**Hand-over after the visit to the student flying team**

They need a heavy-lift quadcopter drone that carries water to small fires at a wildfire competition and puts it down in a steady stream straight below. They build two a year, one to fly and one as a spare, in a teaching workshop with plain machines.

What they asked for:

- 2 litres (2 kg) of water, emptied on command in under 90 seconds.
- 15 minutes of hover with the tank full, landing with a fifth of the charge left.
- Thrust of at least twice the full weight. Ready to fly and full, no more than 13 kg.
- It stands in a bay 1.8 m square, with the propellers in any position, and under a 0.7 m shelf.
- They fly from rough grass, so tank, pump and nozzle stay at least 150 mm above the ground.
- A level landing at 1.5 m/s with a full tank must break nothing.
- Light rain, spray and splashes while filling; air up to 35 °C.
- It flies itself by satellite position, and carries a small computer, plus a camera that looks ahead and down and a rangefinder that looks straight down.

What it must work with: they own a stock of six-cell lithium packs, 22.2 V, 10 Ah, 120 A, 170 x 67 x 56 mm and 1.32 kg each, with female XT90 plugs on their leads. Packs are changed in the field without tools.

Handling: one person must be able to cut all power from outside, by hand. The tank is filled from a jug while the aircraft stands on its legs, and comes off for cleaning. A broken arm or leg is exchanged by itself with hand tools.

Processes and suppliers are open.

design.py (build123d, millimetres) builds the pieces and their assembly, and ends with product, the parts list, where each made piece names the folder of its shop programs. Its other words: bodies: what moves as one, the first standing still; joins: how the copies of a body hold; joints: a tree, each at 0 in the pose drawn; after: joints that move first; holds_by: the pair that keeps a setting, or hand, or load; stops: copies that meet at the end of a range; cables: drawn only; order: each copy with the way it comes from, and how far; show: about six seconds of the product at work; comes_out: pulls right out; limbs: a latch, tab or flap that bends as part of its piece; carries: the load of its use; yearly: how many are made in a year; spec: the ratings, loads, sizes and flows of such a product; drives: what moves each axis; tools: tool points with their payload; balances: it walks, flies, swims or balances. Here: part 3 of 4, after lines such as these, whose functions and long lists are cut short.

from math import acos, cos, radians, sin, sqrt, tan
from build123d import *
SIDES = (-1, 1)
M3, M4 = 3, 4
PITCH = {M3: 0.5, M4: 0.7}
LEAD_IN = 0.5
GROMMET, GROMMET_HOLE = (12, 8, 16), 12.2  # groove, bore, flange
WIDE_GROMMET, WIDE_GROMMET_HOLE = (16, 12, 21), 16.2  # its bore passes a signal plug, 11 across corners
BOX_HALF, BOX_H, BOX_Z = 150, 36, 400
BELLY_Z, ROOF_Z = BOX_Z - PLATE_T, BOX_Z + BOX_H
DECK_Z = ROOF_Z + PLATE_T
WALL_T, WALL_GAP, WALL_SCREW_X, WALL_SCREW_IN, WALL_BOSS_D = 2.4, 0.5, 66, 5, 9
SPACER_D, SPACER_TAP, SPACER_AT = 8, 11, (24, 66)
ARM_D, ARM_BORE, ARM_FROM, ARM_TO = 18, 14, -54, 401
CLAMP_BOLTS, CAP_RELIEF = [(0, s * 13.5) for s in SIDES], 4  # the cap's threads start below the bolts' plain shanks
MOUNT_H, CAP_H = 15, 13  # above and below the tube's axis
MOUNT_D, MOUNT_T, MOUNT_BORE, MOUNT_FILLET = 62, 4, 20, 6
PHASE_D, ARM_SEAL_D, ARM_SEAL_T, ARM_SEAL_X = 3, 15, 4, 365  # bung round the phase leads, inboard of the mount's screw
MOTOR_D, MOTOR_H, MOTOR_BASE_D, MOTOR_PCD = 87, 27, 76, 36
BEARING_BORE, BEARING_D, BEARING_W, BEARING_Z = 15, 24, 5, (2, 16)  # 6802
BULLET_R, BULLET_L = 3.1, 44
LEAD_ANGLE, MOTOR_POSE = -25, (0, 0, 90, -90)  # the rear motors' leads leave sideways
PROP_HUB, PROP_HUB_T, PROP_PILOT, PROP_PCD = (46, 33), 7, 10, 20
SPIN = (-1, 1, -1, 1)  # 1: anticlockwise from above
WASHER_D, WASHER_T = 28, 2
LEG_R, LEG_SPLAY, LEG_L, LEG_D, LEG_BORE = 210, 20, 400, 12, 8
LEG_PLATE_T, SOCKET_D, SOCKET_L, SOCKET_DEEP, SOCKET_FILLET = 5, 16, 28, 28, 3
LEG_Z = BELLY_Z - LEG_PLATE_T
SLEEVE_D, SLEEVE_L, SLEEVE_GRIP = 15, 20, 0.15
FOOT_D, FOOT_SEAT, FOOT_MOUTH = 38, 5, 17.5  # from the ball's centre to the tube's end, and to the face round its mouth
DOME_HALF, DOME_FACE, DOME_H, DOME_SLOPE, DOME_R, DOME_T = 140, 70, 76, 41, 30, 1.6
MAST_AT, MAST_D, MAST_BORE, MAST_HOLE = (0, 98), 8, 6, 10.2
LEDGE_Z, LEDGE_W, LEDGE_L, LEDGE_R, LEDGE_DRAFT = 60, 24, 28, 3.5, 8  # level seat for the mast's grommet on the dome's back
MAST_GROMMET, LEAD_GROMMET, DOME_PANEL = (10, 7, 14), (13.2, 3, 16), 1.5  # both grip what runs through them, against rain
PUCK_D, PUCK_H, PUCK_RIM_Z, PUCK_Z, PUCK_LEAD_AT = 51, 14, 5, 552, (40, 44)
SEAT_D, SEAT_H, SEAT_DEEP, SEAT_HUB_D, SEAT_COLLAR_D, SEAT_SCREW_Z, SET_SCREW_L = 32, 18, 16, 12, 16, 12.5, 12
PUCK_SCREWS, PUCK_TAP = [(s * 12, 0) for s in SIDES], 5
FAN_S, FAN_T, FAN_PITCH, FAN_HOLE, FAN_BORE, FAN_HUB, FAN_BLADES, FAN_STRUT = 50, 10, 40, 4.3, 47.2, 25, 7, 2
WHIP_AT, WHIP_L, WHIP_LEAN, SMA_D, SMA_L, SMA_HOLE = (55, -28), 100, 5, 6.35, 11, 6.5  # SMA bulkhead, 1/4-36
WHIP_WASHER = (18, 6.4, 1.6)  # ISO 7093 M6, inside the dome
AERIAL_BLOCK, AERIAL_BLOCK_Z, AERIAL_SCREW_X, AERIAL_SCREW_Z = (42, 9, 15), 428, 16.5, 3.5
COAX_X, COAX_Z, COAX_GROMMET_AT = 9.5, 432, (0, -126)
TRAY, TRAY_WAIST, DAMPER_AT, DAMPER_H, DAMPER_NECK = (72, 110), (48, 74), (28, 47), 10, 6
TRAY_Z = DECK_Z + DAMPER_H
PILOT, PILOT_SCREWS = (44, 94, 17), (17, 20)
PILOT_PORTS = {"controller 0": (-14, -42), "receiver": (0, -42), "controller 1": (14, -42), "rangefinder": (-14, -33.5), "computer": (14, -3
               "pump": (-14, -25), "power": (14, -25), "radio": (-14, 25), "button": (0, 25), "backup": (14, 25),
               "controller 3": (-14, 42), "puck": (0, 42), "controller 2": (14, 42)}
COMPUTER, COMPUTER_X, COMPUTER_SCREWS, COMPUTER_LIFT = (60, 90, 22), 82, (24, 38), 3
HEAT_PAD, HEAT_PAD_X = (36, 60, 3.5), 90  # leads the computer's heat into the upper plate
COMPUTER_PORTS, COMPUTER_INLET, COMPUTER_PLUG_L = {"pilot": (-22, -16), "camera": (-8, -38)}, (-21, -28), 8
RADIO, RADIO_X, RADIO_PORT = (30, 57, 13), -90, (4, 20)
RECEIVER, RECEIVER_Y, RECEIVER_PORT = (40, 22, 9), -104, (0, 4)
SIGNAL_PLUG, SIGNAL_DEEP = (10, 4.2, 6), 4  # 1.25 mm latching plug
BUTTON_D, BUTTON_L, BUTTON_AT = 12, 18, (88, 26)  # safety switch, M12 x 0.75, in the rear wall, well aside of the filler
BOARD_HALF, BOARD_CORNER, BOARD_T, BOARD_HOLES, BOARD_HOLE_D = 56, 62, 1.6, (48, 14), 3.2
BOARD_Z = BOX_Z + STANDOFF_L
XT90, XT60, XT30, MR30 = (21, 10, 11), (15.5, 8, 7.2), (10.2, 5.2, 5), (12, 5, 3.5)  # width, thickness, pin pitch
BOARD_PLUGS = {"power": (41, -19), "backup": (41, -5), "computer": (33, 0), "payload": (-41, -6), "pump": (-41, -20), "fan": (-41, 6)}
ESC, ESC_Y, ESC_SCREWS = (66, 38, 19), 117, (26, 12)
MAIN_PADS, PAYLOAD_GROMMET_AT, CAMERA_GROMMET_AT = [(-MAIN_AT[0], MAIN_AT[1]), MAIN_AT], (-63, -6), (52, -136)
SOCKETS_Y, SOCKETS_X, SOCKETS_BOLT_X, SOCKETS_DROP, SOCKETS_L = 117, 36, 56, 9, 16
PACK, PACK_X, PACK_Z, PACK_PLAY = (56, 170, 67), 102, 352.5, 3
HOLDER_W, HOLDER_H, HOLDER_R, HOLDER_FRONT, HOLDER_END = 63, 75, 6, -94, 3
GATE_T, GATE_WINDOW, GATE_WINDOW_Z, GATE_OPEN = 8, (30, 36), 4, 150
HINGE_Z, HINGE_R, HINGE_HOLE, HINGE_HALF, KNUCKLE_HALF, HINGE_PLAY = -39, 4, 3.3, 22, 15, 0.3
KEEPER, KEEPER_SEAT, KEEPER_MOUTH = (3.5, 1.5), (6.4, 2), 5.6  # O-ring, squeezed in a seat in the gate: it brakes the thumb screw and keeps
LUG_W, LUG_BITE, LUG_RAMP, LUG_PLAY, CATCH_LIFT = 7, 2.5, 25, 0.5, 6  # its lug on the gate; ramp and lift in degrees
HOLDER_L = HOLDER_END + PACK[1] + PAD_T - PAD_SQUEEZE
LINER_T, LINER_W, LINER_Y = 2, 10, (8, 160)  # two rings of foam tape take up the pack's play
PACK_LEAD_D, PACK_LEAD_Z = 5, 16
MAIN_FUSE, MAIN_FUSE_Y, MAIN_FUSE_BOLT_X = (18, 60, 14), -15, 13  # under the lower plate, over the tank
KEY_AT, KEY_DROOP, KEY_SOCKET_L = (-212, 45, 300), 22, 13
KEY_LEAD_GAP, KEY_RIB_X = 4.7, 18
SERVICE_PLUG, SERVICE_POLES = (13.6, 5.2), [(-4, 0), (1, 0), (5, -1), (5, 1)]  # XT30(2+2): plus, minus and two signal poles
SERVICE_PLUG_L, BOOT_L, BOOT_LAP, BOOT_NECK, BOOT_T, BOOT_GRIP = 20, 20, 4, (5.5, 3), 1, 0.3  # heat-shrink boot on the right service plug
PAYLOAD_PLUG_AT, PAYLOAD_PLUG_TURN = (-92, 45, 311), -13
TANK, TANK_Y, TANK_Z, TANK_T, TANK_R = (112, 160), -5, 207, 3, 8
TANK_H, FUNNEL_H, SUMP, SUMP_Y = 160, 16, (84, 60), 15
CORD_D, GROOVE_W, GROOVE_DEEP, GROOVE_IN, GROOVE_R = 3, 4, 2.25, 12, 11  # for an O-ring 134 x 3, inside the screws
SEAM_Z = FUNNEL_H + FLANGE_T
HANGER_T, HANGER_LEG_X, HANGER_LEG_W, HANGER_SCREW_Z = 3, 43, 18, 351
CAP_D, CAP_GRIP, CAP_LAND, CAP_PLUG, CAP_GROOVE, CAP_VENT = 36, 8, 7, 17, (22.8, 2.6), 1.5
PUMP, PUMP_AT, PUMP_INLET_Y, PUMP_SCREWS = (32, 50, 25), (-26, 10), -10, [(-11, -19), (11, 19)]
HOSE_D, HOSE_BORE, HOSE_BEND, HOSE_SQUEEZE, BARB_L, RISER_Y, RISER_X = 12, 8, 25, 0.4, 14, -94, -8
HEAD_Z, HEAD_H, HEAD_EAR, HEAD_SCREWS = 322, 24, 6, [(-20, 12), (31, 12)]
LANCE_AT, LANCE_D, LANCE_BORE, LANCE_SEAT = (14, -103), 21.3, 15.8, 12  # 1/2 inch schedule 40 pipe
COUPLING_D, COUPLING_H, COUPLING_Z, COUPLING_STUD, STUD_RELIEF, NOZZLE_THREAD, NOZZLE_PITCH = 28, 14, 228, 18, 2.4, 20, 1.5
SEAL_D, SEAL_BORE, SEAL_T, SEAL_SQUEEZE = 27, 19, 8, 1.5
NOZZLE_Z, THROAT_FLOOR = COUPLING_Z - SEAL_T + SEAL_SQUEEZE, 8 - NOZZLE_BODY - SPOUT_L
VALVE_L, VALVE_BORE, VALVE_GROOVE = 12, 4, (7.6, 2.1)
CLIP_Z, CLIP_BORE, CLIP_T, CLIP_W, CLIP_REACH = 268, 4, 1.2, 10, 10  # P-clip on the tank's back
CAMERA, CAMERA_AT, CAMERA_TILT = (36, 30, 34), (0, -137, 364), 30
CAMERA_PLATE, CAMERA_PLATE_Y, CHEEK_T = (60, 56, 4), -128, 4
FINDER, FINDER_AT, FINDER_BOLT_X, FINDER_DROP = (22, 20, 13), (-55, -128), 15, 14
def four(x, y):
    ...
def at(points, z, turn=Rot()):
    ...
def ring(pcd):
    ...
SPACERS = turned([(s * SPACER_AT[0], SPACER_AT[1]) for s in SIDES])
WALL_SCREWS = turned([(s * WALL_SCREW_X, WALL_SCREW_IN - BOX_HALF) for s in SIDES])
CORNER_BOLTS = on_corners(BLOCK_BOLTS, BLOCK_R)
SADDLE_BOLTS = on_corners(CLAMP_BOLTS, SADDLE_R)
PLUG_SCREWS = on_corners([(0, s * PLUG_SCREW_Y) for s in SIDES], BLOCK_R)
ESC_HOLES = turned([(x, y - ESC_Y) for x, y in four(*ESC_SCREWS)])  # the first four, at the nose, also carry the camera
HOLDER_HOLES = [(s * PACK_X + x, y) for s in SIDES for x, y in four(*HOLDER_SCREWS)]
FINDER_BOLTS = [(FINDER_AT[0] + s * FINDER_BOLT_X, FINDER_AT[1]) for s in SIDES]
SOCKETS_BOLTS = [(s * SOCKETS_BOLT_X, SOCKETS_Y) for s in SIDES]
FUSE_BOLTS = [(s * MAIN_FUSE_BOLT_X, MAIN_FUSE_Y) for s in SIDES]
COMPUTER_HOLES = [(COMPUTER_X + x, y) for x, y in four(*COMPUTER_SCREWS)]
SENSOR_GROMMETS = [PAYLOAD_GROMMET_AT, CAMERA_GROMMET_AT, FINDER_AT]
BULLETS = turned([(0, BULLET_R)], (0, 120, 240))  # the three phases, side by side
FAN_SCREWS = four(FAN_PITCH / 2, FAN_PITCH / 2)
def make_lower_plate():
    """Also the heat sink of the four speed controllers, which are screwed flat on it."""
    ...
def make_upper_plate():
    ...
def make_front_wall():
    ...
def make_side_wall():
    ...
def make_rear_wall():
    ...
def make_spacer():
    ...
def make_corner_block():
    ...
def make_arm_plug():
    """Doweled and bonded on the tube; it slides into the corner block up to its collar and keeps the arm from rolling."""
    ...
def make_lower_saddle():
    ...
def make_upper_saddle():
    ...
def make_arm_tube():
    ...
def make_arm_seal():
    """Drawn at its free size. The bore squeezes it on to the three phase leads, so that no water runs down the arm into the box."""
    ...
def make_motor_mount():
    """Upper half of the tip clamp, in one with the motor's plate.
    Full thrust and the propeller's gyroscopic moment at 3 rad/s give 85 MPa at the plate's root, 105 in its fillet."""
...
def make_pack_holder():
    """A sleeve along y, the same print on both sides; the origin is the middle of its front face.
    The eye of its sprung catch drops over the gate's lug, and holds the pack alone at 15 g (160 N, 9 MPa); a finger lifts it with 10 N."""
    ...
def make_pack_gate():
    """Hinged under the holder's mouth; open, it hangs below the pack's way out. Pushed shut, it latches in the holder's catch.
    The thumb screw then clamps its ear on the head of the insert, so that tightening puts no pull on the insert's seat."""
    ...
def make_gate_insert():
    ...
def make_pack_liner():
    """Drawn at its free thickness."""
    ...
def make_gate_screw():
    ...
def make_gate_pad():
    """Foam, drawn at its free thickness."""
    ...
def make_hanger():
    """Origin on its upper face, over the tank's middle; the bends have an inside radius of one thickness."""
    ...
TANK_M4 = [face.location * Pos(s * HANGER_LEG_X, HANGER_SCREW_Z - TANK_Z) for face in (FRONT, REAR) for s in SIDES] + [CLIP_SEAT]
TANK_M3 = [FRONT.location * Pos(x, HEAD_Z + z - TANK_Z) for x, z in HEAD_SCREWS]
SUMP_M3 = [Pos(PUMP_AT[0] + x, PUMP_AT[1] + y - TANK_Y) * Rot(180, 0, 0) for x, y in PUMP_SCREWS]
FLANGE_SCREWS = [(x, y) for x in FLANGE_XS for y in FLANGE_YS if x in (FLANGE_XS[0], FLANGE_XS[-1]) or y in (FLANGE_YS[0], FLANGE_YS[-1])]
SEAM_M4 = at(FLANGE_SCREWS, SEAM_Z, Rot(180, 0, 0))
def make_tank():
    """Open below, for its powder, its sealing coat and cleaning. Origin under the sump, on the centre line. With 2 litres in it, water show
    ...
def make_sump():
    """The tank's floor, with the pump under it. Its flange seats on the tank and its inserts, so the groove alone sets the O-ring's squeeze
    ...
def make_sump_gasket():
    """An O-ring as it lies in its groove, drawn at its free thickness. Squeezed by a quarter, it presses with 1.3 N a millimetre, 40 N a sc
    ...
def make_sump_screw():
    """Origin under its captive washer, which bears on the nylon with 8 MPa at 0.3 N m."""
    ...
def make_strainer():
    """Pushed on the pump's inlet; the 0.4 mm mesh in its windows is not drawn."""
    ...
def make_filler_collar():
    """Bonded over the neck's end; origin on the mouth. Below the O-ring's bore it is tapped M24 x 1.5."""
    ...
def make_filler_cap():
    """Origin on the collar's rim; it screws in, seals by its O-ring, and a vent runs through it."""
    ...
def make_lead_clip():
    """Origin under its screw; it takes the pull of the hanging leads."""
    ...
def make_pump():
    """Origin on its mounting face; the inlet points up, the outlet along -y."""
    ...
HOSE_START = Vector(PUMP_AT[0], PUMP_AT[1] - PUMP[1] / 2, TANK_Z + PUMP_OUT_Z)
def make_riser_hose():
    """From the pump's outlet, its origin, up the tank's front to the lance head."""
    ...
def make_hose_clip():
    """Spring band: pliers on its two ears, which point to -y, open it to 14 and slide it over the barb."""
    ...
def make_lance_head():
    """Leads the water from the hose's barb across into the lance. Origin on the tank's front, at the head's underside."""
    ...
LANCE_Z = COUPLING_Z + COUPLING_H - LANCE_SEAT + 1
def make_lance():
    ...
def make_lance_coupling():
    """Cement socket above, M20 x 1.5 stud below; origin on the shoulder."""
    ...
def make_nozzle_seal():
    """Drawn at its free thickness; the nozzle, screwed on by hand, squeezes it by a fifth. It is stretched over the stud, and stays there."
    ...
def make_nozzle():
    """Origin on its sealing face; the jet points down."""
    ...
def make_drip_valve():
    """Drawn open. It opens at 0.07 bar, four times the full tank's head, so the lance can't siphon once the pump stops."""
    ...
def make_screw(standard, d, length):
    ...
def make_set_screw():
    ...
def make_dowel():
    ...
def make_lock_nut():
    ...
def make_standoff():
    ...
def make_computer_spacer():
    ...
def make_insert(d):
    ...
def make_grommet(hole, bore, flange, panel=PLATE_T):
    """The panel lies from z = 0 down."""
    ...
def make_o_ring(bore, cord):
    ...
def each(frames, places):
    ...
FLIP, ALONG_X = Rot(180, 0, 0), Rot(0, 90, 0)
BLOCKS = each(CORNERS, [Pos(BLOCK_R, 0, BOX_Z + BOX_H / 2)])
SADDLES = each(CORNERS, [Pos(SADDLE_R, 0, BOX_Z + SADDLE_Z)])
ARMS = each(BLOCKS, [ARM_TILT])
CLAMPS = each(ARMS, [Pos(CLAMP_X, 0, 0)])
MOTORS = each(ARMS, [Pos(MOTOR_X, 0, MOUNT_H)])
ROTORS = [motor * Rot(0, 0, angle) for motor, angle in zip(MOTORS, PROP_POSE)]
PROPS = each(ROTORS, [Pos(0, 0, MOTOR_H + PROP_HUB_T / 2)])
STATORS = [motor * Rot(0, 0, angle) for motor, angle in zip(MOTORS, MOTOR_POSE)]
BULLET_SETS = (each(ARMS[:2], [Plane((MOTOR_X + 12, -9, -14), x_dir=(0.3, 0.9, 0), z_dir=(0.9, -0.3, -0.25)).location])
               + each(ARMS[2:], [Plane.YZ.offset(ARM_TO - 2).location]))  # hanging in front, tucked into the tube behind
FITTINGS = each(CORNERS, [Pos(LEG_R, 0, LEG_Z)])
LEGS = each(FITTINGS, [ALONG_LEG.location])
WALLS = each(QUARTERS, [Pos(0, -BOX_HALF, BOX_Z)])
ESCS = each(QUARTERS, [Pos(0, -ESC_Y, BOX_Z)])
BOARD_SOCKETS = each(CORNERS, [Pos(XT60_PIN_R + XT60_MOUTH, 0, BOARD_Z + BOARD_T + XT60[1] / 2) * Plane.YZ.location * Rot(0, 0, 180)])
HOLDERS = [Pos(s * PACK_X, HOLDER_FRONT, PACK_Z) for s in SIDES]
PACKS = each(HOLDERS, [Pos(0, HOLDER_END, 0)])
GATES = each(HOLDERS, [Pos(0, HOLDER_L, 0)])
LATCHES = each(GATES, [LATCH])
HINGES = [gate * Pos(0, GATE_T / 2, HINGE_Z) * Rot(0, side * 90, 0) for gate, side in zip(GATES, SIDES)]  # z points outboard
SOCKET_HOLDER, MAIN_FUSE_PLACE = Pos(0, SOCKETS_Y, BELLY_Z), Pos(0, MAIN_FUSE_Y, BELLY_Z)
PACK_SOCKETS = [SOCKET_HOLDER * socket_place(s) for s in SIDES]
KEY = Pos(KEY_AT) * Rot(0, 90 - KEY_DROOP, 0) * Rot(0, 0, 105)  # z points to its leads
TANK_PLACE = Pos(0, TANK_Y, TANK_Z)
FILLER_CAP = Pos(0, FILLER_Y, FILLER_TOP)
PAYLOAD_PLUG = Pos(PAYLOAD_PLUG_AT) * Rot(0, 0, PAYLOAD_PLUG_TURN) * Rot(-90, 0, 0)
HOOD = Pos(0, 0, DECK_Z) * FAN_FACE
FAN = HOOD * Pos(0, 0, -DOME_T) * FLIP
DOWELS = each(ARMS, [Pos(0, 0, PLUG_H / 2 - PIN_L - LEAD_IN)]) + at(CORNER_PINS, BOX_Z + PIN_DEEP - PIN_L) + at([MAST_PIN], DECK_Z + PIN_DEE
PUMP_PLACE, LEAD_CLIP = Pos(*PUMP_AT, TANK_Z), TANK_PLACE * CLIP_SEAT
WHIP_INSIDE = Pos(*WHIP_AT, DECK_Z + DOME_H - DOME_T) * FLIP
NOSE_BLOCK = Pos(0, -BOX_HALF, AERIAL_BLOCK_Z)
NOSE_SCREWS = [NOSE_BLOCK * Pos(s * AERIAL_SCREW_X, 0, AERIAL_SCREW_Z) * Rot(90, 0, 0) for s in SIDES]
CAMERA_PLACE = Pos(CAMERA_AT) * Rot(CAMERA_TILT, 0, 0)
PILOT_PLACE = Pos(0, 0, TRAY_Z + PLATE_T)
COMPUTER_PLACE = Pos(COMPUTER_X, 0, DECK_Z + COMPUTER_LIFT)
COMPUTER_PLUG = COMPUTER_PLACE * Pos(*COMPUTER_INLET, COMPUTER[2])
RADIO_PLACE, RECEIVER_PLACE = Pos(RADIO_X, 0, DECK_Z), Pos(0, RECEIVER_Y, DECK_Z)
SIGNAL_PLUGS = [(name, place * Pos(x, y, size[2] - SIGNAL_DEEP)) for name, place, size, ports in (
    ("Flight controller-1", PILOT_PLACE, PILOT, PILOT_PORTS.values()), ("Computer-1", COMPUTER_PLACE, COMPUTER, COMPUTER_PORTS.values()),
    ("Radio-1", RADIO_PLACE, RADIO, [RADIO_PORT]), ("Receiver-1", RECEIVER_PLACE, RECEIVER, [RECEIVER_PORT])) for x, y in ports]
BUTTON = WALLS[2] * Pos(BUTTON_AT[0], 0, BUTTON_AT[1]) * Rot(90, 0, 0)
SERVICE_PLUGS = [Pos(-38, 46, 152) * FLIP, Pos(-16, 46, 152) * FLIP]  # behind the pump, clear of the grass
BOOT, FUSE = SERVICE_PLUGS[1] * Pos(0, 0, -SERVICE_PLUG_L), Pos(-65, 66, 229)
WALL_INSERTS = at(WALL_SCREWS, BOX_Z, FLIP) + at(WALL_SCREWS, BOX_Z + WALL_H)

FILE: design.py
FASTENERS = {  # each one's z points the way that it comes from
    "Corner screw": at(CORNER_BOLTS, DECK_Z),
    "Leg screw": at(CORNER_BOLTS, LEG_Z, FLIP),
    "Saddle bolt": at(SADDLE_BOLTS, DECK_Z),
    "Saddle screw": at(SADDLE_BOLTS, BELLY_Z, FLIP),
    "Plug screw": at(PLUG_SCREWS, DECK_Z),
    "Clamp bolt": each(CLAMPS, at(CLAMP_BOLTS, MOUNT_H)),
    "Locating screw": each(CLAMPS, [Pos(0, 0, MOUNT_H)]),
    "Motor screw": each(MOTORS, at(ring(MOTOR_PCD), -MOUNT_T, FLIP)),
    "Propeller screw": each(PROPS, at(ring(PROP_PCD), PROP_HUB_T / 2 + WASHER_T)),
    "Set screw": [Pos(*MAST_AT, z) * Rot(-90, 0, 0) * Pos(0, 0, SET_SCREW_L - sqrt((MAST_BORE / 2) ** 2 - 1.15 ** 2)) for z in MAST_SCREW_HEIGHTS],
    "Puck screw": each([Pos(*MAST_AT, SEAT_Z)], at(PUCK_SCREWS, SEAT_DEEP, FLIP)),
    "Fan insert": each([HOOD], at(FAN_SCREWS, LEAD_IN, FLIP)),
    "Fan screw": each([FAN], at(FAN_SCREWS, FAN_T)),
    "Spacer screw": at([p for p in SPACERS if abs(p[0]) > abs(p[1])], BELLY_Z, FLIP) + at(SPACERS, DECK_Z) + at([MAST_AT], ROOF_Z, FLIP),
    "Hanger screw": at(four(*SPACER_AT), BELLY_Z - HANGER_T, FLIP),
    "Wall screw": at(WALL_SCREWS, BELLY_Z, FLIP),
    "Dome screw": at(WALL_SCREWS, DECK_Z + DOME_T),
    "Wall insert": WALL_INSERTS + NOSE_SCREWS,
    "Nose screw": each(NOSE_SCREWS, [Pos(0, 0, AERIAL_BLOCK[1])]),
    "Board screw": at(four(*BOARD_HOLES), BELLY_Z, FLIP) + at(four(*BOARD_HOLES), BOARD_Z + BOARD_T),
    "Controller screw": at(ESC_HOLES[4:], BELLY_Z, FLIP),
    "Bracket screw": at(ESC_HOLES[:4], BELLY_Z - CAMERA_PLATE[2], FLIP),
    "Camera screw": [Pos(CAMERA_AT) * Rot(0, s * 90, 0) * Pos(0, 0, CAMERA[0] / 2 + CHEEK_T) for s in SIDES],
    "Finder bolt": at(FINDER_BOLTS, BOX_Z),
    "Finder nut": at(FINDER_BOLTS, BELLY_Z - FINDER_DROP - 2.5, FLIP),
    "Belly bolt": at(SOCKETS_BOLTS + FUSE_BOLTS, BOX_Z),
    "Belly nut": at(SOCKETS_BOLTS + FUSE_BOLTS, BELLY_Z - 4, FLIP),
    "Holder insert": at(HOLDER_HOLES, BELLY_Z),
    "Holder screw": at(HOLDER_HOLES, BOX_Z),
    "Gate insert": LATCHES,
    "Hinge bolt": each(HINGES, [Pos(0, 0, HINGE_HALF)]),
    "Hinge nut": each(HINGES, [Pos(0, 0, -HINGE_HALF) * FLIP]),
    "Tank insert": each([TANK_PLACE], TANK_M4 + SEAM_M4),
    "Sump screw": each([TANK_PLACE], at(FLANGE_SCREWS, FUNNEL_H, FLIP)),
    "Tank screw": each(each([TANK_PLACE], TANK_M4[:4]), [Pos(0, 0, HANGER_T)]) + [LEAD_CLIP * Pos(0, 0, 2 * CLIP_T)],
    "Fitting insert": each([TANK_PLACE], TANK_M3 + SUMP_M3),
    "Head screw": each(each([TANK_PLACE], TANK_M3), [Pos(0, 0, HEAD_EAR)]),
    "Pump screw": each(each([TANK_PLACE], SUMP_M3), [Pos(0, 0, PUMP[2])]),
    "Pilot screw": at(four(*PILOT_SCREWS), TRAY_Z, FLIP),
    "Computer screw": at(COMPUTER_HOLES, ROOF_Z, FLIP),
}
SCREWS = {  # all that have no lock nut carry a nylon locking patch on the thread
    "Saddle bolt": ("ISO7380", M3, 30), "Clamp bolt": ("ISO4762", M3, 35), "Pump screw": ("ISO4762", M3, 30),
    "Motor screw": ("ISO4762", M4, 10), "Hinge bolt": ("ISO4762", M3, 50), "Finder bolt": ("ISO7380", M3, 25),
    "Propeller screw": ("ISO7380", M3, 14), "Nose screw": ("ISO7380", M3, 14), "Computer screw": ("ISO7380", M3, 10), "Fan screw": ("ISO7380", M4, 16),
    **dict.fromkeys(("Plug screw", "Bracket screw", "Belly bolt", "Head screw", "Leg screw"), ("ISO7380", M3, 12)),
    **dict.fromkeys(("Wall screw", "Saddle screw", "Dome screw", "Controller screw", "Camera screw", "Locating screw", "Corner screw"), ("ISO7380", M3, 8)),
    **dict.fromkeys(("Board screw", "Pilot screw", "Puck screw"), ("ISO7380", M3, 6)),
    **dict.fromkeys(("Spacer screw", "Holder screw", "Tank screw"), ("ISO7380", M4, 10)), "Hanger screw": ("ISO7380", M4, 12)}
INSERTS = {"Wall insert": M3, "Fitting insert": M3, "Holder insert": M4, "Tank insert": M4, "Fan insert": M4}
NUTS = ("Finder nut", "Belly nut", "Hinge nut")


def copies(places, piece):
    return [place * piece for place in places]


def fasteners(name):
    piece = make_screw(*SCREWS[name]) if name in SCREWS else make_insert(INSERTS[name]) if name in INSERTS else make_lock_nut() if name in NUTS else make_set_screw()
    return copies(FASTENERS[name], piece)


if __name__ == "__main__":
    assembly = Compound(children=[
        Pos(0, 0, BELLY_Z) * make_lower_plate(),  # Lower plate-1
        Pos(0, 0, ROOF_Z) * make_upper_plate(),  # Upper plate-1
        WALLS[0] * make_front_wall(),  # Front wall-1
        *copies(WALLS[1::2], make_side_wall()),  # Side wall
        WALLS[2] * make_rear_wall(),  # Rear wall-1
        *copies(at(SPACERS, BOX_Z), make_spacer()),  # Spacer
        *copies(BLOCKS, make_corner_block()),  # Corner block
        *copies(ARMS, make_arm_plug()),  # Arm plug
        *copies(DOWELS, make_dowel()),  # Dowel
        *copies(SADDLES, make_lower_saddle()),  # Lower saddle
        *copies(SADDLES, make_upper_saddle()),  # Upper saddle
        *copies(each(ARMS, [Pos(ARM_FROM, 0, 0) * ALONG_X]), make_arm_tube()),  # Arm tube
        *copies(each(ARMS, [Plane.YZ.offset(ARM_SEAL_X).location]), make_arm_seal()),  # Arm seal
        *copies(CLAMPS, make_motor_mount()),  # Motor mount
        *copies(CLAMPS, make_clamp_cap()),  # Clamp cap
        *copies(STATORS, make_motor_base()),  # Motor base
        *copies(MOTORS, make_stator_core()),  # Stator core
        *copies(MOTORS, make_stator_coils()),  # Stator coils
        *copies(each(MOTORS, [Pos(0, 0, z) for z in BEARING_Z]), make_bearing_outer()),  # Bearing outer
        *copies(each(ROTORS, [Pos(0, 0, z) for z in BEARING_Z]), make_bearing_inner()),  # Bearing inner
        *copies(ROTORS, make_motor_bell()),  # Motor bell
        *copies(ROTORS, make_magnet_ring()),  # Magnet ring
        *copies(ROTORS, make_magnet_retainer()),  # Magnet retainer
        *copies(ROTORS, make_shaft_cap()),  # Shaft cap
        *copies(PROPS[0::2], make_propeller_cw()),  # Propeller CW
        *copies(PROPS[1::2], make_propeller_ccw()),  # Propeller CCW

        *copies(each(PROPS, [Pos(0, 0, PROP_HUB_T / 2)]), make_propeller_washer()),  # Propeller washer
        *copies(BULLET_SETS, make_bullet_set()),  # Bullet set
        *copies(BULLET_SETS, make_bullet_wrap()),  # Bullet wrap
        *copies(FITTINGS, make_leg_fitting()),  # Leg fitting
        *copies(each(LEGS, [Pos(0, 0, -LEG_L - FOOT_SEAT)]), make_leg_tube()),  # Leg tube
        *copies(each(LEGS, [Pos(0, 0, -SOCKET_L - SLEEVE_L)]), make_leg_sleeve()),  # Leg sleeve
        *copies(each(LEGS, [Pos(0, 0, -LEG_L)]), make_foot()),  # Foot
        Pos(0, 0, DECK_Z) * make_dome(),  # Dome-1
        Pos(*MAST_AT, DECK_Z) * make_mast_foot(),  # Mast foot-1
        Pos(*MAST_AT, MAST_Z) * make_mast(),  # Mast-1
        Pos(*MAST_AT, SEAT_Z) * make_puck_seat(),  # Puck seat-1
        Pos(*MAST_AT, PUCK_Z) * make_puck(),  # Puck-1
        Pos(*WHIP_AT, DECK_Z + DOME_H) * make_whip_aerial(),  # Whip aerial-1
        WHIP_INSIDE * make_whip_washer(),  # Whip washer-1
        WHIP_INSIDE * Pos(0, 0, WHIP_WASHER[2]) * make_whip_nut(),  # Whip nut-1
        Pos(*PUCK_LEAD_AT, DECK_Z + DOME_H) * make_grommet(*LEAD_GROMMET, DOME_PANEL),  # Dome grommet-1
        Pos(*MAST_AT, DECK_Z + LEDGE_Z) * make_grommet(*MAST_GROMMET, DOME_PANEL),  # Mast grommet-1
        HOOD * make_fan_hood(),  # Fan hood-1
        FAN * make_fan_frame(),  # Fan frame-1
        FAN * make_fan_rotor(),  # Fan rotor-1
        NOSE_BLOCK * make_aerial_block(),  # Aerial block-1
        *copies([NOSE_BLOCK * stub_place(s) for s in SIDES], make_stub_aerial()),  # Stub aerial
        Pos(0, 0, TRAY_Z) * make_tray(),  # Tray-1
        *copies(at(four(*DAMPER_AT), DECK_Z), make_damper()),  # Damper
        PILOT_PLACE * make_flight_controller(),  # Flight controller-1
        COMPUTER_PLACE * make_computer(),  # Computer-1
        COMPUTER_PLUG * make_computer_plug(),  # Computer plug-1
        *copies(at(COMPUTER_HOLES, DECK_Z), make_computer_spacer()),  # Computer spacer
        Pos(HEAT_PAD_X, 0, DECK_Z + COMPUTER_LIFT / 2) * make_heat_pad(),  # Heat pad-1
        RADIO_PLACE * make_radio(),  # Radio-1
        RECEIVER_PLACE * make_receiver(),  # Receiver-1
        *copies([place for _, place in SIGNAL_PLUGS], make_signal_plug()),  # Signal plug
        BUTTON * make_arming_button(),  # Arming button-1
        BUTTON * Pos(0, 0, -WALL_T) * FLIP * make_button_nut(),  # Button nut-1
        *copies(at(MAIN_PADS, BOX_Z) + at([COAX_GROMMET_AT], DECK_Z), make_grommet(*GROMMET)),  # Plate grommet
        *copies(at(SENSOR_GROMMETS, BOX_Z), make_grommet(*WIDE_GROMMET)),  # Wide grommet
        Pos(*CAMERA_AT[:2], BELLY_Z) * make_camera_bracket(),  # Camera bracket-1
        CAMERA_PLACE * make_camera(),  # Camera-1
        Pos(*FINDER_AT, BELLY_Z - FINDER_DROP) * make_finder_bracket(),  # Finder bracket-1
        Pos(*FINDER_AT, BELLY_Z - FINDER_DROP) * make_rangefinder(),  # Rangefinder-1
        Pos(0, 0, BOARD_Z) * make_power_board(),  # Power board-1
        *copies(at(four(*BOARD_HOLES), BOX_Z), make_standoff()),  # Standoff
        *copies(BOARD_SOCKETS, make_board_socket()),  # Board socket
        *copies(BOARD_SOCKETS, make_controller_plug()),  # Controller plug
        *copies(ESCS, make_speed_controller()),  # Speed controller
        SOCKET_HOLDER * make_socket_holder(),  # Socket holder-1
        *copies(PACK_SOCKETS, make_pack_socket()),  # Pack socket
        *copies(PACK_SOCKETS, make_pack_plug()),  # Pack plug
        KEY * make_key_socket(),  # Key socket-1
        KEY * make_arming_key(),  # Arming key-1
        *copies(HOLDERS, make_pack_holder()),  # Pack holder
        *copies(each(HOLDERS, [Pos(0, y, 0) for y in LINER_Y]), make_pack_liner()),  # Pack liner
        *copies(PACKS, make_pack()),  # Pack
        *copies(PACKS, make_pack_panel()),  # Pack panel
        *copies(GATES, make_pack_gate()),  # Pack gate
        *copies(each(GATES, [Plane.XZ.location]), make_gate_pad()),  # Gate pad
        *copies(each(LATCHES, [Pos(0, 0, GATE_T)]), make_gate_screw()),  # Gate screw
        *copies(each(LATCHES, [Pos(0, 0, GATE_T / 2)]), make_o_ring(*KEEPER)),  # Keeper ring
        MAIN_FUSE_PLACE * make_main_fuse(),  # Main fuse-1
        Pos(0, TANK_Y, BELLY_Z) * make_hanger(),  # Hanger-1
        TANK_PLACE * make_tank(),  # Tank-1
        TANK_PLACE * make_sump(),  # Sump-1
        TANK_PLACE * Pos(0, 0, SEAM_Z - GROOVE_DEEP / 2) * make_sump_gasket(),  # Sump gasket-1
        FILLER_CAP * make_filler_collar(),  # Filler collar-1
        FILLER_CAP * make_filler_cap(),  # Filler cap-1
        FILLER_CAP * Pos(0, 0, -CAP_LAND / 2) * make_o_ring(22.5, 2),  # Cap ring-1
        PUMP_PLACE * make_pump(),  # Pump-1
        PUMP_PLACE * Pos(0, PUMP_INLET_Y, -0.575) * make_o_ring(11, 1.5),  # Pump ring-1
        PUMP_PLACE * Pos(0, PUMP_INLET_Y, TANK_T) * make_strainer(),  # Strainer-1
        Pos(HOSE_START) * make_riser_hose(),  # Riser hose-1
        Pos(HOSE_START) * Rot(90, 0, 0) * Pos(0, 0, 1) * make_hose_clip(),  # Outlet clip-1
        Pos(RISER_X, RISER_Y, HEAD_Z - 9) * make_hose_clip(),  # Head clip-1
        Pos(0, TANK_Y - TANK[1] / 2, HEAD_Z) * make_lance_head(),  # Lance head-1
        Pos(*LANCE_AT, LANCE_Z) * make_lance(),  # Lance-1
        Pos(*LANCE_AT, COUPLING_Z) * make_lance_coupling(),  # Lance coupling-1
        Pos(*LANCE_AT, NOZZLE_Z - SEAL_SQUEEZE / 2) * make_nozzle_seal(),  # Nozzle seal-1
        Pos(*LANCE_AT, NOZZLE_Z) * make_nozzle(),  # Nozzle-1
        Pos(*LANCE_AT, NOZZLE_Z + THROAT_FLOOR) * make_drip_valve(),  # Drip valve-1
        Pos(*LANCE_AT, NOZZLE_Z + THROAT_FLOOR + VALVE_L / 2) * make_o_ring(7.5, 1.5),  # Valve ring-1
        LEAD_CLIP * make_lead_clip(),  # Lead clip-1
        *copies(SERVICE_PLUGS, make_service_plug()),  # Service plug
        BOOT * make_service_boot(),  # Service boot-1
        PAYLOAD_PLUG * make_payload_socket(),  # Payload socket-1
        PAYLOAD_PLUG * make_payload_plug(),  # Payload plug-1
        FUSE * make_fuse_holder(),  # Fuse holder-1
        *fasteners("Corner screw"),  # Corner screw
        *fasteners("Leg screw"),  # Leg screw
        *fasteners("Saddle bolt"),  # Saddle bolt
        *fasteners("Saddle screw"),  # Saddle screw
        *fasteners("Plug screw"),  # Plug screw
        *fasteners("Clamp bolt"),  # Clamp bolt
        *fasteners("Locating screw"),  # Locating screw
        *fasteners("Motor screw"),  # Motor screw
        *fasteners("Propeller screw"),  # Propeller screw
        *fasteners("Set screw"),  # Set screw
        *fasteners("Spacer screw"),  # Spacer screw
        *fasteners("Hanger screw"),  # Hanger screw
        *fasteners("Wall screw"),  # Wall screw
        *fasteners("Dome screw"),  # Dome screw
        *fasteners("Wall insert"),  # Wall insert
        *fasteners("Nose screw"),  # Nose screw
        *fasteners("Board screw"),  # Board screw
        *fasteners("Controller screw"),  # Controller screw
        *fasteners("Bracket screw"),  # Bracket screw
        *fasteners("Camera screw"),  # Camera screw
        *fasteners("Finder bolt"),  # Finder bolt
        *fasteners("Finder nut"),  # Finder nut
        *fasteners("Belly bolt"),  # Belly bolt
        *fasteners("Belly nut"),  # Belly nut
        *fasteners("Holder insert"),  # Holder insert
        *fasteners("Holder screw"),  # Holder screw
        *copies(FASTENERS["Gate insert"], make_gate_insert()),  # Gate insert
        *fasteners("Hinge bolt"),  # Hinge bolt
        *fasteners("Hinge nut"),  # Hinge nut
        *copies(FASTENERS["Sump screw"], make_sump_screw()),  # Sump screw
        *fasteners("Puck screw"),  # Puck screw
        *fasteners("Fan insert"),  # Fan insert
        *fasteners("Fan screw"),  # Fan screw
        *fasteners("Tank insert"),  # Tank insert
        *fasteners("Tank screw"),  # Tank screw
        *fasteners("Fitting insert"),  # Fitting insert
        *fasteners("Head screw"),  # Head screw
        *fasteners("Pump screw"),  # Pump screw
        *fasteners("Pilot screw"),  # Pilot screw
        *fasteners("Computer screw"),  # Computer screw
    ])


# ---- Harness

def lead(d, finish, corners, frame=Location()):
    """A cable through its corners, each rounded to three and a half diameters."""
    points = [(frame * Pos(c)).position for c in corners]
    ways = [(b - a).normalized() for a, b in zip(points, points[1:])]
    through = [(points[0], ways[0])]
    for corner, before, after in zip(points[1:], ways, ways[1:]):
        reach = max(3.5 * d * tan(acos(min(before.dot(after), 1)) / 2), d)
        through += [(corner - before * reach, before), (corner + after * reach, after)]
    through.append((points[-1], ways[-1]))
    return {"d": d, "finish": finish, "through": [["frame", [round(v, 2) for v in p], [round(v, 3) for v in w]] for p, w in through]}


def hung(d, finish, points):
    """A cable that hangs in a smooth curve through its points."""
    points = [Vector(p) for p in points]
    ways = [(points[min(k + 1, len(points) - 1)] - points[max(k - 1, 0)]).normalized() for k in range(len(points))]
    return {"d": d, "finish": finish, "through": [["frame", [round(v, 2) for v in p], [round(v, 3) for v in w]] for p, w in zip(points, ways)]}


def spot(place, *point):
    return (place * Pos(*point)).position


def direction(place, way=(0, 0, 1)):
    return [round(v, 5) for v in spot(place, *way) - place.position]


RED, BLACK, BLUE, GREY, OCHRE = "#b01c1c rubber", "black rubber", "#2c3c78 rubber", "#8c8c88 rubber", "#a8901c rubber"
XT_POLES = (-1, RED), (1, BLACK)  # XT30, XT60 and XT90: plus at the square side, minus at the cut corners
BOARD_TOP = BOARD_Z + BOARD_T


def into(place, size, port, rise):
    """The last two corners of a lead that comes down into a signal plug."""
    top = size[2] - SIGNAL_DEEP + SIGNAL_PLUG[2]
    return [spot(place, *port, top + rise), spot(place, *port, top)]


def to_pilot(port, rise):
    return into(PILOT_PLACE, PILOT, PILOT_PORTS[port], rise)


def to_computer(port, rise):
    return into(COMPUTER_PLACE, COMPUTER, COMPUTER_PORTS[port], rise)


def drive_leads(k):
    """Board to controller, controller through the arm to the bullets, bullets to the motor, and the throttle signal."""
    arm, esc, end, z = ARMS[k], ESCS[k], ESC[0] / 2, 8
    bullet, outlet, plug = BULLET_SETS[k], STATORS[k] * Rot(0, 0, LEAD_ANGLE), BOARD_SOCKETS[(k + 1) % 4]
    for (x, y), colour in zip(BULLETS, (RED, GREY, BLUE)):
        tail, winding = spot(bullet, x, y, BULLET_L / 2), spot(outlet, MOTOR_BASE_D / 2 - 3, x, 2.6)
        if MOTOR_POSE[k]:
            mouth = []
            yield lead(2.4, BLACK, [tail, spot(bullet, x, y, BULLET_L / 2 + 16), spot(outlet, 54, x, y - 19), spot(outlet, 54, x, 2.6), winding])
        else:
            mouth = [spot(arm, ARM_TO + 7, x, y), spot(bullet, x, y, -BULLET_L / 2 - 9)]
            yield hung(2.4, BLACK, [tail, spot(bullet, x, y, BULLET_L / 2 + 8), spot(outlet, 54, x, -27), spot(outlet, 60, x, -12),
                                    spot(outlet, 55, x, -0.5), spot(outlet, 45, x, 2.6), winding])
        yield lead(PHASE_D, colour, [spot(esc, -end, -3 * x, z), spot(esc, -end - 13, -3 * x, z), spot(arm, -96, x, y), *mouth, spot(bullet, x, y, -BULLET_L / 2)])
    for side, colour in XT_POLES:  # the pair makes a half twist on its way to the controller
        pin = side * XT60[2] / 2
        yield lead(3.6, colour, [spot(plug, pin, 0, 10), spot(plug, pin, 0, 16), spot(plug, pin, pin, 34), spot(esc, 64 + pin, -pin, z - pin / 2), spot(esc, end + 8, -pin, z), spot(esc, end, -pin, z)])
    up = [spot(esc, 26, 73, z + 18), spot(esc, 26, 73, 80)] if k == 1 else [spot(esc, 70, 29, 54)]  # the fan's corner has no window
    yield lead(2, BLACK, [spot(esc, end, 14, z), spot(esc, end + 10, 14, z), spot(esc, 70, 29, z + 14), *up, *to_pilot(f"controller {(k + 1) % 4}", 17)])


def pack_leads(side):
    """Pack to its socket; then one pole of the airframe's plug to the board, and the other over the left holder to the key, on the right through the main fuse."""
    holder, plug = HOLDERS[side > 0], PACK_SOCKETS[side > 0]
    for s, colour in XT_POLES:
        pin, loop = s * XT90[2] / 2, 42 + side * s * XT90[2] / 2
        start = spot(holder, pin, HOLDER_END + PACK[1], PACK_LEAD_Z)
        yield lead(PACK_LEAD_D, colour, [start, (start.X, spot(plug, 0, 0, -loop).Y, start.Z), spot(plug, pin, 0, -loop), spot(plug, pin, 0, -18)])
    inner, outer = (spot(plug, -s * side * XT90[2] / 2, 0, SOCKETS_L + 4) for s in SIDES)
    x, y = MAIN_PADS[side > 0]
    yield lead(PACK_LEAD_D, BLACK if side > 0 else RED, [inner, inner - (0, 12, 0), (x, 66, 377), (x, y, 377), (x, y, BOARD_Z)])
    run_y, run_z, gripped = KEY_AT[1] - 3 * side, BELLY_Z - MAIN_FUSE[2] / 2, BELLY_Z - KEY_LEAD_GAP / 2
    start = [outer, outer - (0, 10, 0), (-60, 81, run_z), (-60, 65, run_z + 2)]  # round the hanger's leg
    if side > 0:
        front, back = (spot(MAIN_FUSE_PLACE, 0, s * MAIN_FUSE[1] / 2, -MAIN_FUSE[2] / 2) for s in SIDES)
        yield lead(PACK_LEAD_D, RED, [outer, (outer.X, 88, run_z - 2), (0, 66, run_z - 2), (0, 30, run_z), back])
        start = [front, front - (0, 19, 0), front - (36, 19, 0), (-36, run_y, run_z), (-66, run_y, run_z + 1.5)]
    yield lead(PACK_LEAD_D, RED if side > 0 else BLACK, start + [
        (-78, run_y, gripped), (-141, run_y, gripped), (-141, run_y, 338),
        spot(KEY, -side * XT90[2] / 2, 0, KEY_SOCKET_L + 12), spot(KEY, -side * XT90[2] / 2, 0, KEY_SOCKET_L)])


def through_clip(pole, o):
    """From the payload plug to the clip on the tank's back, and through it."""
    above, below = (spot(LEAD_CLIP, CLIP_REACH + o[0], up, CLIP_BORE / 2 + CLIP_T + o[1]) for up in (12, -13))
    return [spot(PAYLOAD_PLUG, pole * MR30[2], 0, 10), spot(PAYLOAD_PLUG, pole * MR30[2], 0, 22 - 2 * pole), (-74 + 2 * pole, 76 - 2 * pole, 309 + pole), above, below]


def payload_leads():
    """Board to the payload socket under the left holder; from its plug to the pump and the service plugs."""
    pump_rear = spot(PUMP_PLACE, 0, PUMP[1] / 2, -12)
    supply, ground, signal, signal_return = (spot(SERVICE_PLUGS[0], *pole, -SERVICE_PLUG_L) for pole in SERVICE_POLES)
    (x, y), (gx, gy) = BOARD_PLUGS["payload"], PAYLOAD_GROMMET_AT
    for pole, colour in zip((-1, 0, 1), (RED, BLACK, BLACK)):
        o, pin = 2.5 * pole, pole * MR30[2]
        yield lead(1.8, colour, [(x, y + o, BOARD_TOP), (x, y + o, 430), (gx, gy + o, 430), (gx, gy + o, PAYLOAD_PLUG_AT[2]),
                                 spot(PAYLOAD_PLUG, pin, 0, -34), spot(PAYLOAD_PLUG, pin, 0, -14)])
    for pole, colour, o in ((-1, RED, (-0.9, 0.5)), (0, BLACK, (0.9, 0.5))):
        yield lead(1.8, colour, through_clip(pole, o) + [(-34 - o[0], 82, 216), pump_rear + (-o[0], 22, 0), pump_rear + (-o[0], 0, 0)])
    yield lead(1.8, RED, [spot(PAYLOAD_PLUG, -MR30[2], 0, 10), spot(PAYLOAD_PLUG, -MR30[2], 0, 20), spot(FUSE, 0, 0, 60), spot(FUSE, 0, 0, 32)])
    yield lead(1.8, RED, [FUSE.position, (-65, 66, 212), (supply.X, supply.Y, 190), supply])
    yield lead(1.8, BLACK, through_clip(1, (0, -1)) + [(-53, 77.2, 212), (ground.X, ground.Y, 190), ground])
    for end, colour, z in ((signal, OCHRE, 190), (signal_return, BLUE, 187)):
        yield lead(1.5, colour, [(end.X, pump_rear.Y, z), (end.X, end.Y, z), end])
    for side, colour in zip(SIDES, (RED, BLACK)):
        end = spot(BOOT, side, 0, 0)
        yield lead(2, colour, [(end.X, pump_rear.Y, 201), (end.X, end.Y, 201), end])


def from_board(socket, z):
    """Straight up from a socket of the power board, through the upper plate's window."""
    return [(*BOARD_PLUGS[socket], BOARD_TOP), (*BOARD_PLUGS[socket], z)]


def signal_leads():
    vx, vy = CAMERA_GROMMET_AT
    puck, hole, radio_end = Pos(*MAST_AT, PUCK_Z + PUCK_RIM_Z) * Rot(0, 0, -15), Vector(*PUCK_LEAD_AT, 0), spot(RADIO_PLACE, 0, -RADIO[1] / 2 - 9, RADIO[2] / 2)
    for port, d in (("power", 3), ("backup", 3), ("pump", 2)):
        yield lead(d, BLACK, from_board(port, PILOT_PLACE.position.Z + 37) + to_pilot(port, 18))
    for pin, (side, core) in enumerate(four(1, 1)):  # two cores a pole, from the board's four contacts to the XT30's two
        x, y = BOARD_PLUGS["computer"][0], BOARD_PLUGS["computer"][1] + 2.5 * (pin - 1.5)
        cup = spot(COMPUTER_PLUG, side * XT30[2] / 2, 0.8 * core, COMPUTER_PLUG_L)
        yield lead(1.5, RED if side < 0 else BLACK, [(x, y, BOARD_TOP), (x, y, cup.Z + 11 + pin), cup + (0, 0, 11 + pin), cup])
    for side, colour in zip(SIDES, (RED, BLACK)):
        x, y = BOARD_PLUGS["fan"][0], BOARD_PLUGS["fan"][1] + 1.25 * side
        yield lead(1.3, colour, [(x, y, BOARD_TOP), (x, y, 502), (30, 62 + side, 502), spot(FAN, side - 10, -FAN_S / 2 - 12, 12), spot(FAN, side, -FAN_S / 2 - 8, 4), spot(FAN, side, -FAN_S / 2, 4)])
    yield lead(2, BLACK, to_pilot("computer", 10)[::-1] + to_computer("pilot", 12))
    yield lead(2, BLACK, to_pilot("radio", 12)[::-1] + into(RADIO_PLACE, RADIO, RADIO_PORT, 26))
    yield lead(2, BLACK, to_pilot("receiver", 14)[::-1] + [(0, -70, 483)] + into(RECEIVER_PLACE, RECEIVER, RECEIVER_PORT, 20))
    yield lead(2, BLACK, [(*FINDER_AT, BELLY_Z - FINDER_DROP), (*FINDER_AT, 426), (-74, -86, 426), (-74, -86, 454), *to_pilot("rangefinder", 26)])
    yield lead(2, BLACK, [spot(BUTTON, 0, 0, -BUTTON_L), spot(BUTTON, 0, 0, -34), (-84, 76, 426), (-84, 76, 454), *to_pilot("button", 22)])
    yield lead(2.5, GREY, [spot(CAMERA_PLACE, CAMERA[0] / 2, -10, -9), spot(CAMERA_PLACE, 34, -10, -9), (vx, vy, 380), (vx, vy, 426), (86, -78, 426), (86, -78, 456), *to_computer("camera", 18)])
    yield lead(3, BLACK, [spot(puck, PUCK_D / 2, 0, 0), spot(puck, 36, -1, -3), hole + (0, 0, 535), hole + (0, 0, 496), *to_pilot("puck", 27)])
    yield lead(2, BLACK, [radio_end, radio_end - (0, 14, 0), (-52, -56, 496), (*WHIP_AT, 494), (*WHIP_AT, DECK_Z + DOME_H - SMA_L)])
    for side in SIDES:
        x, z, foot = side * COAX_X, DECK_Z + 5, (NOSE_BLOCK * stub_place(side)).position
        near, y = 2 * side, COAX_GROMMET_AT[1]
        yield lead(1.1, BLACK, [(near, RECEIVER_Y - RECEIVER[1] / 2, z), (near, y, z), (near, y, COAX_Z - 2), (x, y - 12, COAX_Z), (x, foot.Y, COAX_Z), foot])


# ---- Pieces and order

def made(name, material, finish, **more):
    return {name: {"folder": name.lower().replace(" ", "_"), "material": material, "finish": finish, **more}}


def bought(name, what, material, finish, grams, **more):
    return {name: {"bought": what, "material": material, "finish": finish, "grams": grams, **more}}


def thread(d, start, end, male=False, pitch=None):
    return {"male": male, "d": d, "pitch": pitch or PITCH[d], "from": list(start), "to": list(end)}


def tapped(d, points, start, end):
    return [thread(d, (x, y, start), (x, y, end)) for x, y in points]


def named(piece, *numbers):
    return [f"{piece}-{n}" for n in numbers]


def put(names, way=(0, 0, 1), travel=60):
    return {"put": [names] if isinstance(names, str) else names, "from": list(way), "travel": travel}


def fit(piece, numbers=None, travel=None):
    """Steps that bring fasteners in along their axes."""
    ways = {}
    for n in numbers or range(1, len(FASTENERS[piece]) + 1):
        ways.setdefault(tuple(direction(FASTENERS[piece][n - 1])), []).append(f"{piece}-{n}")
    return [put(names, way, travel or (SCREWS[piece][2] + 2 if piece in SCREWS else 12)) for way, names in ways.items()]


def aside(name, first, steps, way=(0, 0, 1), travel=60, **more):
    """A group that is built on the bench, then brought in."""
    return [{"group": name, "steps": [{"put": [first]}, *steps]}, put("@" + name, way, travel) | more]


def of_arm(k, count):
    return range(count * k + 1, count * (k + 1) + 1)


def turning_parts(k):
    return [f"{p}-{k + 1}" for p in ("Motor bell", "Magnet ring", "Magnet retainer", "Shaft cap")] + named("Bearing inner", *of_arm(k, 2))


def standing_parts(k):
    return [f"{p}-{k + 1}" for p in ("Motor base", "Stator core", "Stator coils")] + named("Bearing outer", *of_arm(k, 2))


def propeller_of(k):
    return f"Propeller {'CCW' if SPIN[k] > 0 else 'CW'}-{k // 2 + 1}"


FOUR, BELOW, BEHIND, AHEAD = (1, 2, 3, 4), (0, 0, -1), (0, 1, 0), (0, -1, 0)
ROTOR_NAMES = ("front left rotor", "front right rotor", "rear right rotor", "rear left rotor")
GATE_NAMES = ("left gate", "right gate")
WALL_NAMES = ("Front wall-1", "Side wall-1", "Rear wall-1", "Side wall-2")
MOTOR = "brushless outrunner motor 8108, 100 KV, 36N42P, 12S, 30 A"
BATTERY = "lithium polymer battery pack 6S, 22.2 V, 10 Ah, 12 C, 170 x 67 x 56, with balancing protection board and thermistor"
FAN_UNIT = "axial fan 50 x 50 x 10, 12 V, 18 m3/h"
XT90_RATING = "45 A for good, 90 A for a climb"
ALLOY = "aluminium 6061-T6"  # anodised throughout, clear or black, so that it doesn't corrode against the carbon
STRONG_ALLOY = "aluminium 7075-T6"
PLATE = STRONG_ALLOY
LAMINATE = "phenolic laminate"
CARBON, NYLON, YELLOW, CYAN = "#1c1c1c plastic", "#262626 plastic", "#e8a818 plastic", "#0a86b4 plastic"
FULL_RPM, THRUST, WATER_KG = 3800, 75, 2  # newtons from each rotor at the controllers' current limit

WALL_EXTRAS = {"Front wall-1": fit("Wall insert", (17, 18)), "Rear wall-1": [put("Arming button-1", BEHIND, 25), put("Button nut-1", AHEAD, 25)]}
ORDER = [
    {"put": ["Lower plate-1"]},
    put(named("Plate grommet", 1, 2), BELOW, 8), put(named("Wide grommet", 1, 2, 3), BELOW, 8),
    put(named("Spacer", 1, 2, 5, 6)), put("Hanger-1", BELOW), *fit("Hanger screw"),
    *fit("Belly bolt", (3, 4)), put("Main fuse-1", BELOW), *fit("Belly nut", (3, 4)),
    put(named("Standoff", *FOUR)), *fit("Board screw", FOUR),
    # The board's leads are plugged on now, in the open; each has a plug at its far end too.
    *aside("board", "Power board-1", [put(named("Board socket", *FOUR), travel=10)]), *fit("Board screw", (5, 6, 7, 8)),
    *[put(f"Controller plug-{k + 1}", direction(place), 10) for k, place in enumerate(BOARD_SOCKETS)],
    put(named("Speed controller", 2, 3, 4)), *fit("Controller screw"),
    *fit("Finder bolt"), put("Finder bracket-1", BELOW), put("Rangefinder-1", BELOW), *fit("Finder nut"),
    *fit("Belly bolt", (1, 2)), *aside("sockets", "Socket holder-1", [put(named("Pack plug", 1, 2), BEHIND, 25)], BELOW), *fit("Belly nut", (1, 2)),
    *[step for k in (0, 1) for step in aside(f"holder {k + 1}", f"Pack holder-{k + 1}", [
        *fit("Holder insert", of_arm(k, 4)), *fit("Gate insert", [k + 1]), *[put(name, BEHIND, HOLDER_L) for name in named("Pack liner", *of_arm(k, 2))]], BELOW, 100)],
    *fit("Holder screw"),
    put(named("Lower saddle", *FOUR)), *fit("Saddle screw"),
    # Each block is set on its dowels and screwed down with its leg before an arm goes in.
    *[step for k, leg in enumerate(LEGS) for step in (
        *aside(f"block {k + 1}", f"Corner block-{k + 1}", [put(named("Dowel", *of_arm(k + 2, 2)), BELOW, 8)]),
        *aside(f"leg {k + 1}", f"Leg fitting-{k + 1}", [
            put(f"Leg tube-{k + 1}", direction(leg, BELOW), 30), put(f"Leg sleeve-{k + 1}", direction(leg, BELOW), LEG_L),
            put(f"Foot-{k + 1}", direction(leg, BELOW), 30)], BELOW, 12),
        *fit("Leg screw", of_arm(k, 4)))],

    *[step for k, arm in enumerate(ARMS) for step in aside(
        f"arm {k + 1}", f"Arm tube-{k + 1}", [put(f"Arm plug-{k + 1}", direction(arm, (-1, 0, 0)), 85), put(f"Dowel-{k + 1}", direction(arm), 10)], direction(arm, (1, 0, 0)), 85)],
    put(named("Upper saddle", *FOUR)),
    # The walls are stood in from above. With its screws out, each slides out sideways for the speed controller behind it.
    *[step for k, name in enumerate(WALL_NAMES) for step in aside(
        f"wall {k + 1}", name, fit("Wall insert", [*of_arm(k, 2), *of_arm(k + 4, 2)]) + WALL_EXTRAS.get(name, []))],
    *fit("Wall screw"), put("Speed controller-1"),
    *aside("camera", "Camera bracket-1", [put("Camera-1", BELOW), *fit("Camera screw")], BELOW), *fit("Bracket screw", travel=50),
    *aside("deck", "Upper plate-1", [
        put("Plate grommet-3", travel=8), put(named("Damper", *FOUR), travel=8),
        *aside("pilot", "Tray-1", [put("Flight controller-1"), *fit("Pilot screw")], travel=10),
        put(named("Spacer", 3, 4, 7, 8), BELOW), *fit("Spacer screw", (7, 8, 11, 12)),
        put([*named("Computer spacer", *FOUR), "Heat pad-1"]), put("Computer-1"), *fit("Computer screw"),
        put(["Radio-1", "Receiver-1"]), put([*named("Signal plug", *range(1, len(SIGNAL_PLUGS) + 1)), "Computer plug-1"], travel=10),
        *aside("mast", "Mast foot-1", [put("Dowel-13", BELOW, 8), put("Mast-1", travel=20), *fit("Set screw", [2])]), *fit("Spacer screw", [13])]),
    *fit("Spacer screw", (*FOUR, 5, 6, 9, 10)), *fit("Corner screw"), *fit("Saddle bolt"), *fit("Plug screw"),
    *aside("tank", "Tank-1", [
        *fit("Tank insert"), *fit("Fitting insert", (1, 2)),
        *aside("sump", "Sump-1", [*fit("Fitting insert", (3, 4)), *aside("pump", "Pump-1", [put("Pump ring-1", travel=10)], BELOW, 20), *fit("Pump screw"),
                                  put("Strainer-1", travel=30), put("Sump gasket-1", travel=10)], BELOW, 20), *fit("Sump screw", travel=14),
        *aside("lance", "Lance head-1", [put("Lance-1", BELOW, 20), put("Lance coupling-1", BELOW, 20), put("Nozzle seal-1", BELOW, 25),
                                         *aside("nozzle", "Nozzle-1", aside("valve", "Drip valve-1", [put("Valve ring-1", BELOW, 10)], travel=50), BELOW, 20),
                                         *aside("hose", "Riser hose-1", [put("Outlet clip-1", BEHIND, 15), put("Head clip-1", travel=15)], BELOW, 20)], AHEAD),
        *fit("Head screw"), put("Lead clip-1", BEHIND, 10), *fit("Tank screw", [5]), put("Filler collar-1", travel=15),
        *aside("cap", "Filler cap-1", [put("Cap ring-1", BELOW, 20)], travel=20)], BELOW),
    *fit("Tank screw", FOUR),
    *[step for k, motor in enumerate(MOTORS) for step in (
        put(f"Arm seal-{k + 1}", direction(motor, (1, 0, 0)), 40),
        *aside(f"motor {k + 1}", f"Motor mount-{k + 1}", [put(standing_parts(k) + turning_parts(k), direction(motor)), *fit("Motor screw", of_arm(k, 4))], direction(motor)),
        *fit("Locating screw", [k + 1]), put(f"Clamp cap-{k + 1}", direction(motor, BELOW), 25), *fit("Clamp bolt", of_arm(k, 2)),
        *aside(f"bullets {k + 1}", f"Bullet set-{k + 1}", [put(f"Bullet wrap-{k + 1}", direction(BULLET_SETS[k]), 40)], direction(BULLET_SETS[k]), 30))],
    *aside("dome", "Dome-1", [
        put(["Dome grommet-1", "Mast grommet-1"], travel=8), put("Whip aerial-1", travel=15), put("Whip washer-1", BELOW, 12), put("Whip nut-1", BELOW, 12),
        *aside("hood", "Fan hood-1", fit("Fan insert"), direction(HOOD), 20), put(["Fan frame-1", "Fan rotor-1"], direction(FAN), 20), *fit("Fan screw")], travel=115),
    *fit("Dome screw"),
    *aside("nose", "Aerial block-1", [put(f"Stub aerial-{k + 1}", direction(stub_place(s)), 12) for k, s in enumerate(SIDES)], AHEAD, 20), *fit("Nose screw"),
    *aside("puck", "Puck seat-1", [put("Puck-1"), *fit("Puck screw")], travel=20), *fit("Set screw", [1]),
    *[step for n in (1, 2) for step in (
        *aside(f"pack {n}", f"Pack-{n}", [put(f"Pack panel-{n}", AHEAD, 10)], BEHIND, HOLDER_L + 5),
        *aside(f"gate {n}", f"Pack gate-{n}", [put(f"Keeper ring-{n}", (1, 0, 0), 12), put(f"Gate screw-{n}", BEHIND, 20), put(f"Gate pad-{n}", AHEAD, 10)], BEHIND, 25,
               aside={f"{GATE_NAMES[n - 1]} catch": [-LUG_BITE - LUG_PLAY, 0, 0]}))],
    *fit("Hinge bolt"), *fit("Hinge nut"), put(named("Pack socket", 1, 2), BEHIND, 15),
    put(["Key socket-1", "Payload socket-1", "Fuse holder-1", *named("Service plug", 1, 2)], (-1, 0, 0), 60), put("Payload plug-1", direction(PAYLOAD_PLUG), 8),
    put("Service boot-1", direction(BOOT, BELOW), 8),
    *[step for k, motor in enumerate(MOTORS) for step in (
        put(propeller_of(k), direction(motor), 30), put(f"Propeller washer-{k + 1}", direction(motor), 20), *fit("Propeller screw", of_arm(k, 4)))],
    put("Arming key-1", direction(KEY, BELOW), 15),
]

JOINS = [
    *[[f"{half}-{n}", f"Arm tube-{n}", "clamp"] for n in FOUR for half in ("Lower saddle", "Upper saddle", "Motor mount", "Clamp cap")],
    *[[f"Board socket-{n}", "Power board-1", "solder"] for n in FOUR],
    *[[grommet, "Lower plate-1", "snap"] for grommet in named("Plate grommet", 1, 2) + named("Wide grommet", 1, 2, 3)],
    ["Plate grommet-3", "Upper plate-1", "snap"], ["Dome grommet-1", "Dome-1", "snap"], ["Mast grommet-1", "Dome-1", "snap"],
    *[[f"Damper-{n}", plate, "snap"] for n in FOUR for plate in ("Upper plate-1", "Tray-1")],
    *[[f"Keeper ring-{n}", f"Pack gate-{n}", "snap"] for n in (1, 2)],
    ["Outlet clip-1", "Riser hose-1", "clamp"], ["Head clip-1", "Riser hose-1", "clamp"],
    # Epoxy
    *[[f"{a}-{n}", f"{b}-{n}", "glue"] for n in FOUR for a, b in (("Arm tube", "Arm plug"), ("Dowel", "Arm plug"), ("Leg tube", "Leg fitting"), ("Leg tube", "Foot"))],
    *[[f"{a}-{n}", b, "glue"] for n in (1, 2) for a, b in (("Pack plug", "Socket holder-1"), ("Stub aerial", "Aerial block-1"))],
    *[[f"Dowel-{n}", f"Corner block-{k + 1}", "glue"] for k in range(4) for n in of_arm(k + 2, 2)], ["Dowel-13", "Mast foot-1", "glue"],
    ["Mast-1", "Mast foot-1", "glue"], ["Lance-1", "Lance head-1", "glue"], ["Filler collar-1", "Tank-1", "glue"],
    ["Lance-1", "Lance coupling-1", "glue"],  # solvent cement
    # Double-sided tape, which peels off for a change
    ["Radio-1", "Upper plate-1", "glue"], ["Receiver-1", "Upper plate-1", "glue"], ["Heat pad-1", "Upper plate-1", "glue"],
    *[[f"Pack liner-{n}", f"Pack holder-{k + 1}", "glue"] for k in (0, 1) for n in of_arm(k, 2)],
    *[[f"Gate pad-{n}", f"Pack gate-{n}", "glue"] for n in (1, 2)],
    *[[f"Pack panel-{n}", f"Pack-{n}", "glue"] for n in (1, 2)],  # part of the pack as it is sold
    # Knurled inserts, melted in with a hot tip
    *[[f"Wall insert-{n + 1}", WALL_NAMES[n // 2 % 4], "press"] for n in range(len(FASTENERS["Wall insert"]))],
    *[[f"Holder insert-{n + 1}", f"Pack holder-{n // 4 + 1}", "press"] for n in range(8)],
    *[[f"Gate insert-{n}", f"Pack holder-{n}", "press"] for n in (1, 2)], *[[f"Fan insert-{n}", "Fan hood-1", "press"] for n in FOUR],
    *[[f"Tank insert-{n + 1}", "Tank-1", "press"] for n in range(len(FASTENERS["Tank insert"]))],
    *[[f"Fitting insert-{n}", "Tank-1" if n < 3 else "Sump-1", "press"] for n in FOUR],
    # Plugs, put in and pulled by hand: signal plugs latch, and power plugs hold by their sprung contacts
    *[[f"Signal plug-{n + 1}", name, "press"] for n, (name, _) in enumerate(SIGNAL_PLUGS)],
    *[[f"Controller plug-{n}", f"Board socket-{n}", "press"] for n in FOUR],
    *[[f"Pack plug-{n}", f"Pack socket-{n}", "press"] for n in (1, 2)], ["Arming key-1", "Key socket-1", "press"],
    ["Payload plug-1", "Payload socket-1", "press"], ["Computer plug-1", "Computer-1", "press"],
    # Sleeves, shrunk on with hot air
    *[[f"{a}-{n}", f"{b}-{n}", "press"] for n in FOUR for a, b in (("Leg sleeve", "Leg tube"), ("Bullet wrap", "Bullet set"))], ["Service boot-1", "Service plug-2", "press"],
    # Hose and seal are stretched on; the strainer, the valve and the arms' seals are pushed home by hand
    ["Riser hose-1", "Pump-1", "press"], ["Riser hose-1", "Lance head-1", "press"], ["Nozzle seal-1", "Lance coupling-1", "press"], ["Strainer-1", "Pump-1", "press"],
    *[[f"Arm seal-{n}", f"Arm tube-{n}", "press"] for n in FOUR],
    ["Cap ring-1", "Filler cap-1", "press"], ["Valve ring-1", "Drip valve-1", "press"], ["Valve ring-1", "Nozzle-1", "press"],
]

product = {
    "name": "Heavy-lift quadcopter with water tank",
    "yearly": 2,
    "pieces": {
        **made("Lower plate", PLATE, "black anodised"), **made("Upper plate", PLATE, "black anodised"), **made("Tray", LAMINATE, CARBON),
        **made("Front wall", "PETG", "white plastic"), **made("Side wall", "PETG", CARBON), **made("Rear wall", "PETG", "white plastic"),
        **made("Spacer", ALLOY, "aluminium"), **made("Corner block", ALLOY, "aluminium"), **made("Arm plug", ALLOY, "aluminium"),
        **made("Lower saddle", ALLOY, "aluminium"), **made("Upper saddle", ALLOY, "aluminium"),
        **made("Arm seal", "silicone", BLACK), **made("Motor mount", ALLOY, "aluminium"), **made("Clamp cap", ALLOY, "aluminium"),
        **made("Propeller washer", ALLOY, "black anodised"), **made("Leg fitting", STRONG_ALLOY, "aluminium"), **made("Foot", "TPU", BLACK),
        **made("Dome", "ABS", "#0c0c0e plastic"), **made("Mast foot", ALLOY, "black anodised"), **made("Puck seat", ALLOY, "black anodised"),
        **made("Fan hood", "PA12", NYLON), **made("Aerial block", "PA12", NYLON), **made("Camera bracket", "PA12", NYLON), **made("Finder bracket", "PA12", NYLON),
        **made("Power board", "FR4", "green"), **made("Socket holder", "PA12", NYLON),
        **made("Pack holder", "PA12", "#343434 plastic"), **made("Pack gate", "PA12", "#343434 plastic"), **made("Gate pad", "foam", BLACK),
        **made("Hanger", "aluminium 5052-H32", "black anodised"), **made("Tank", "PA12", NYLON), **made("Lance head", "PA12", NYLON),
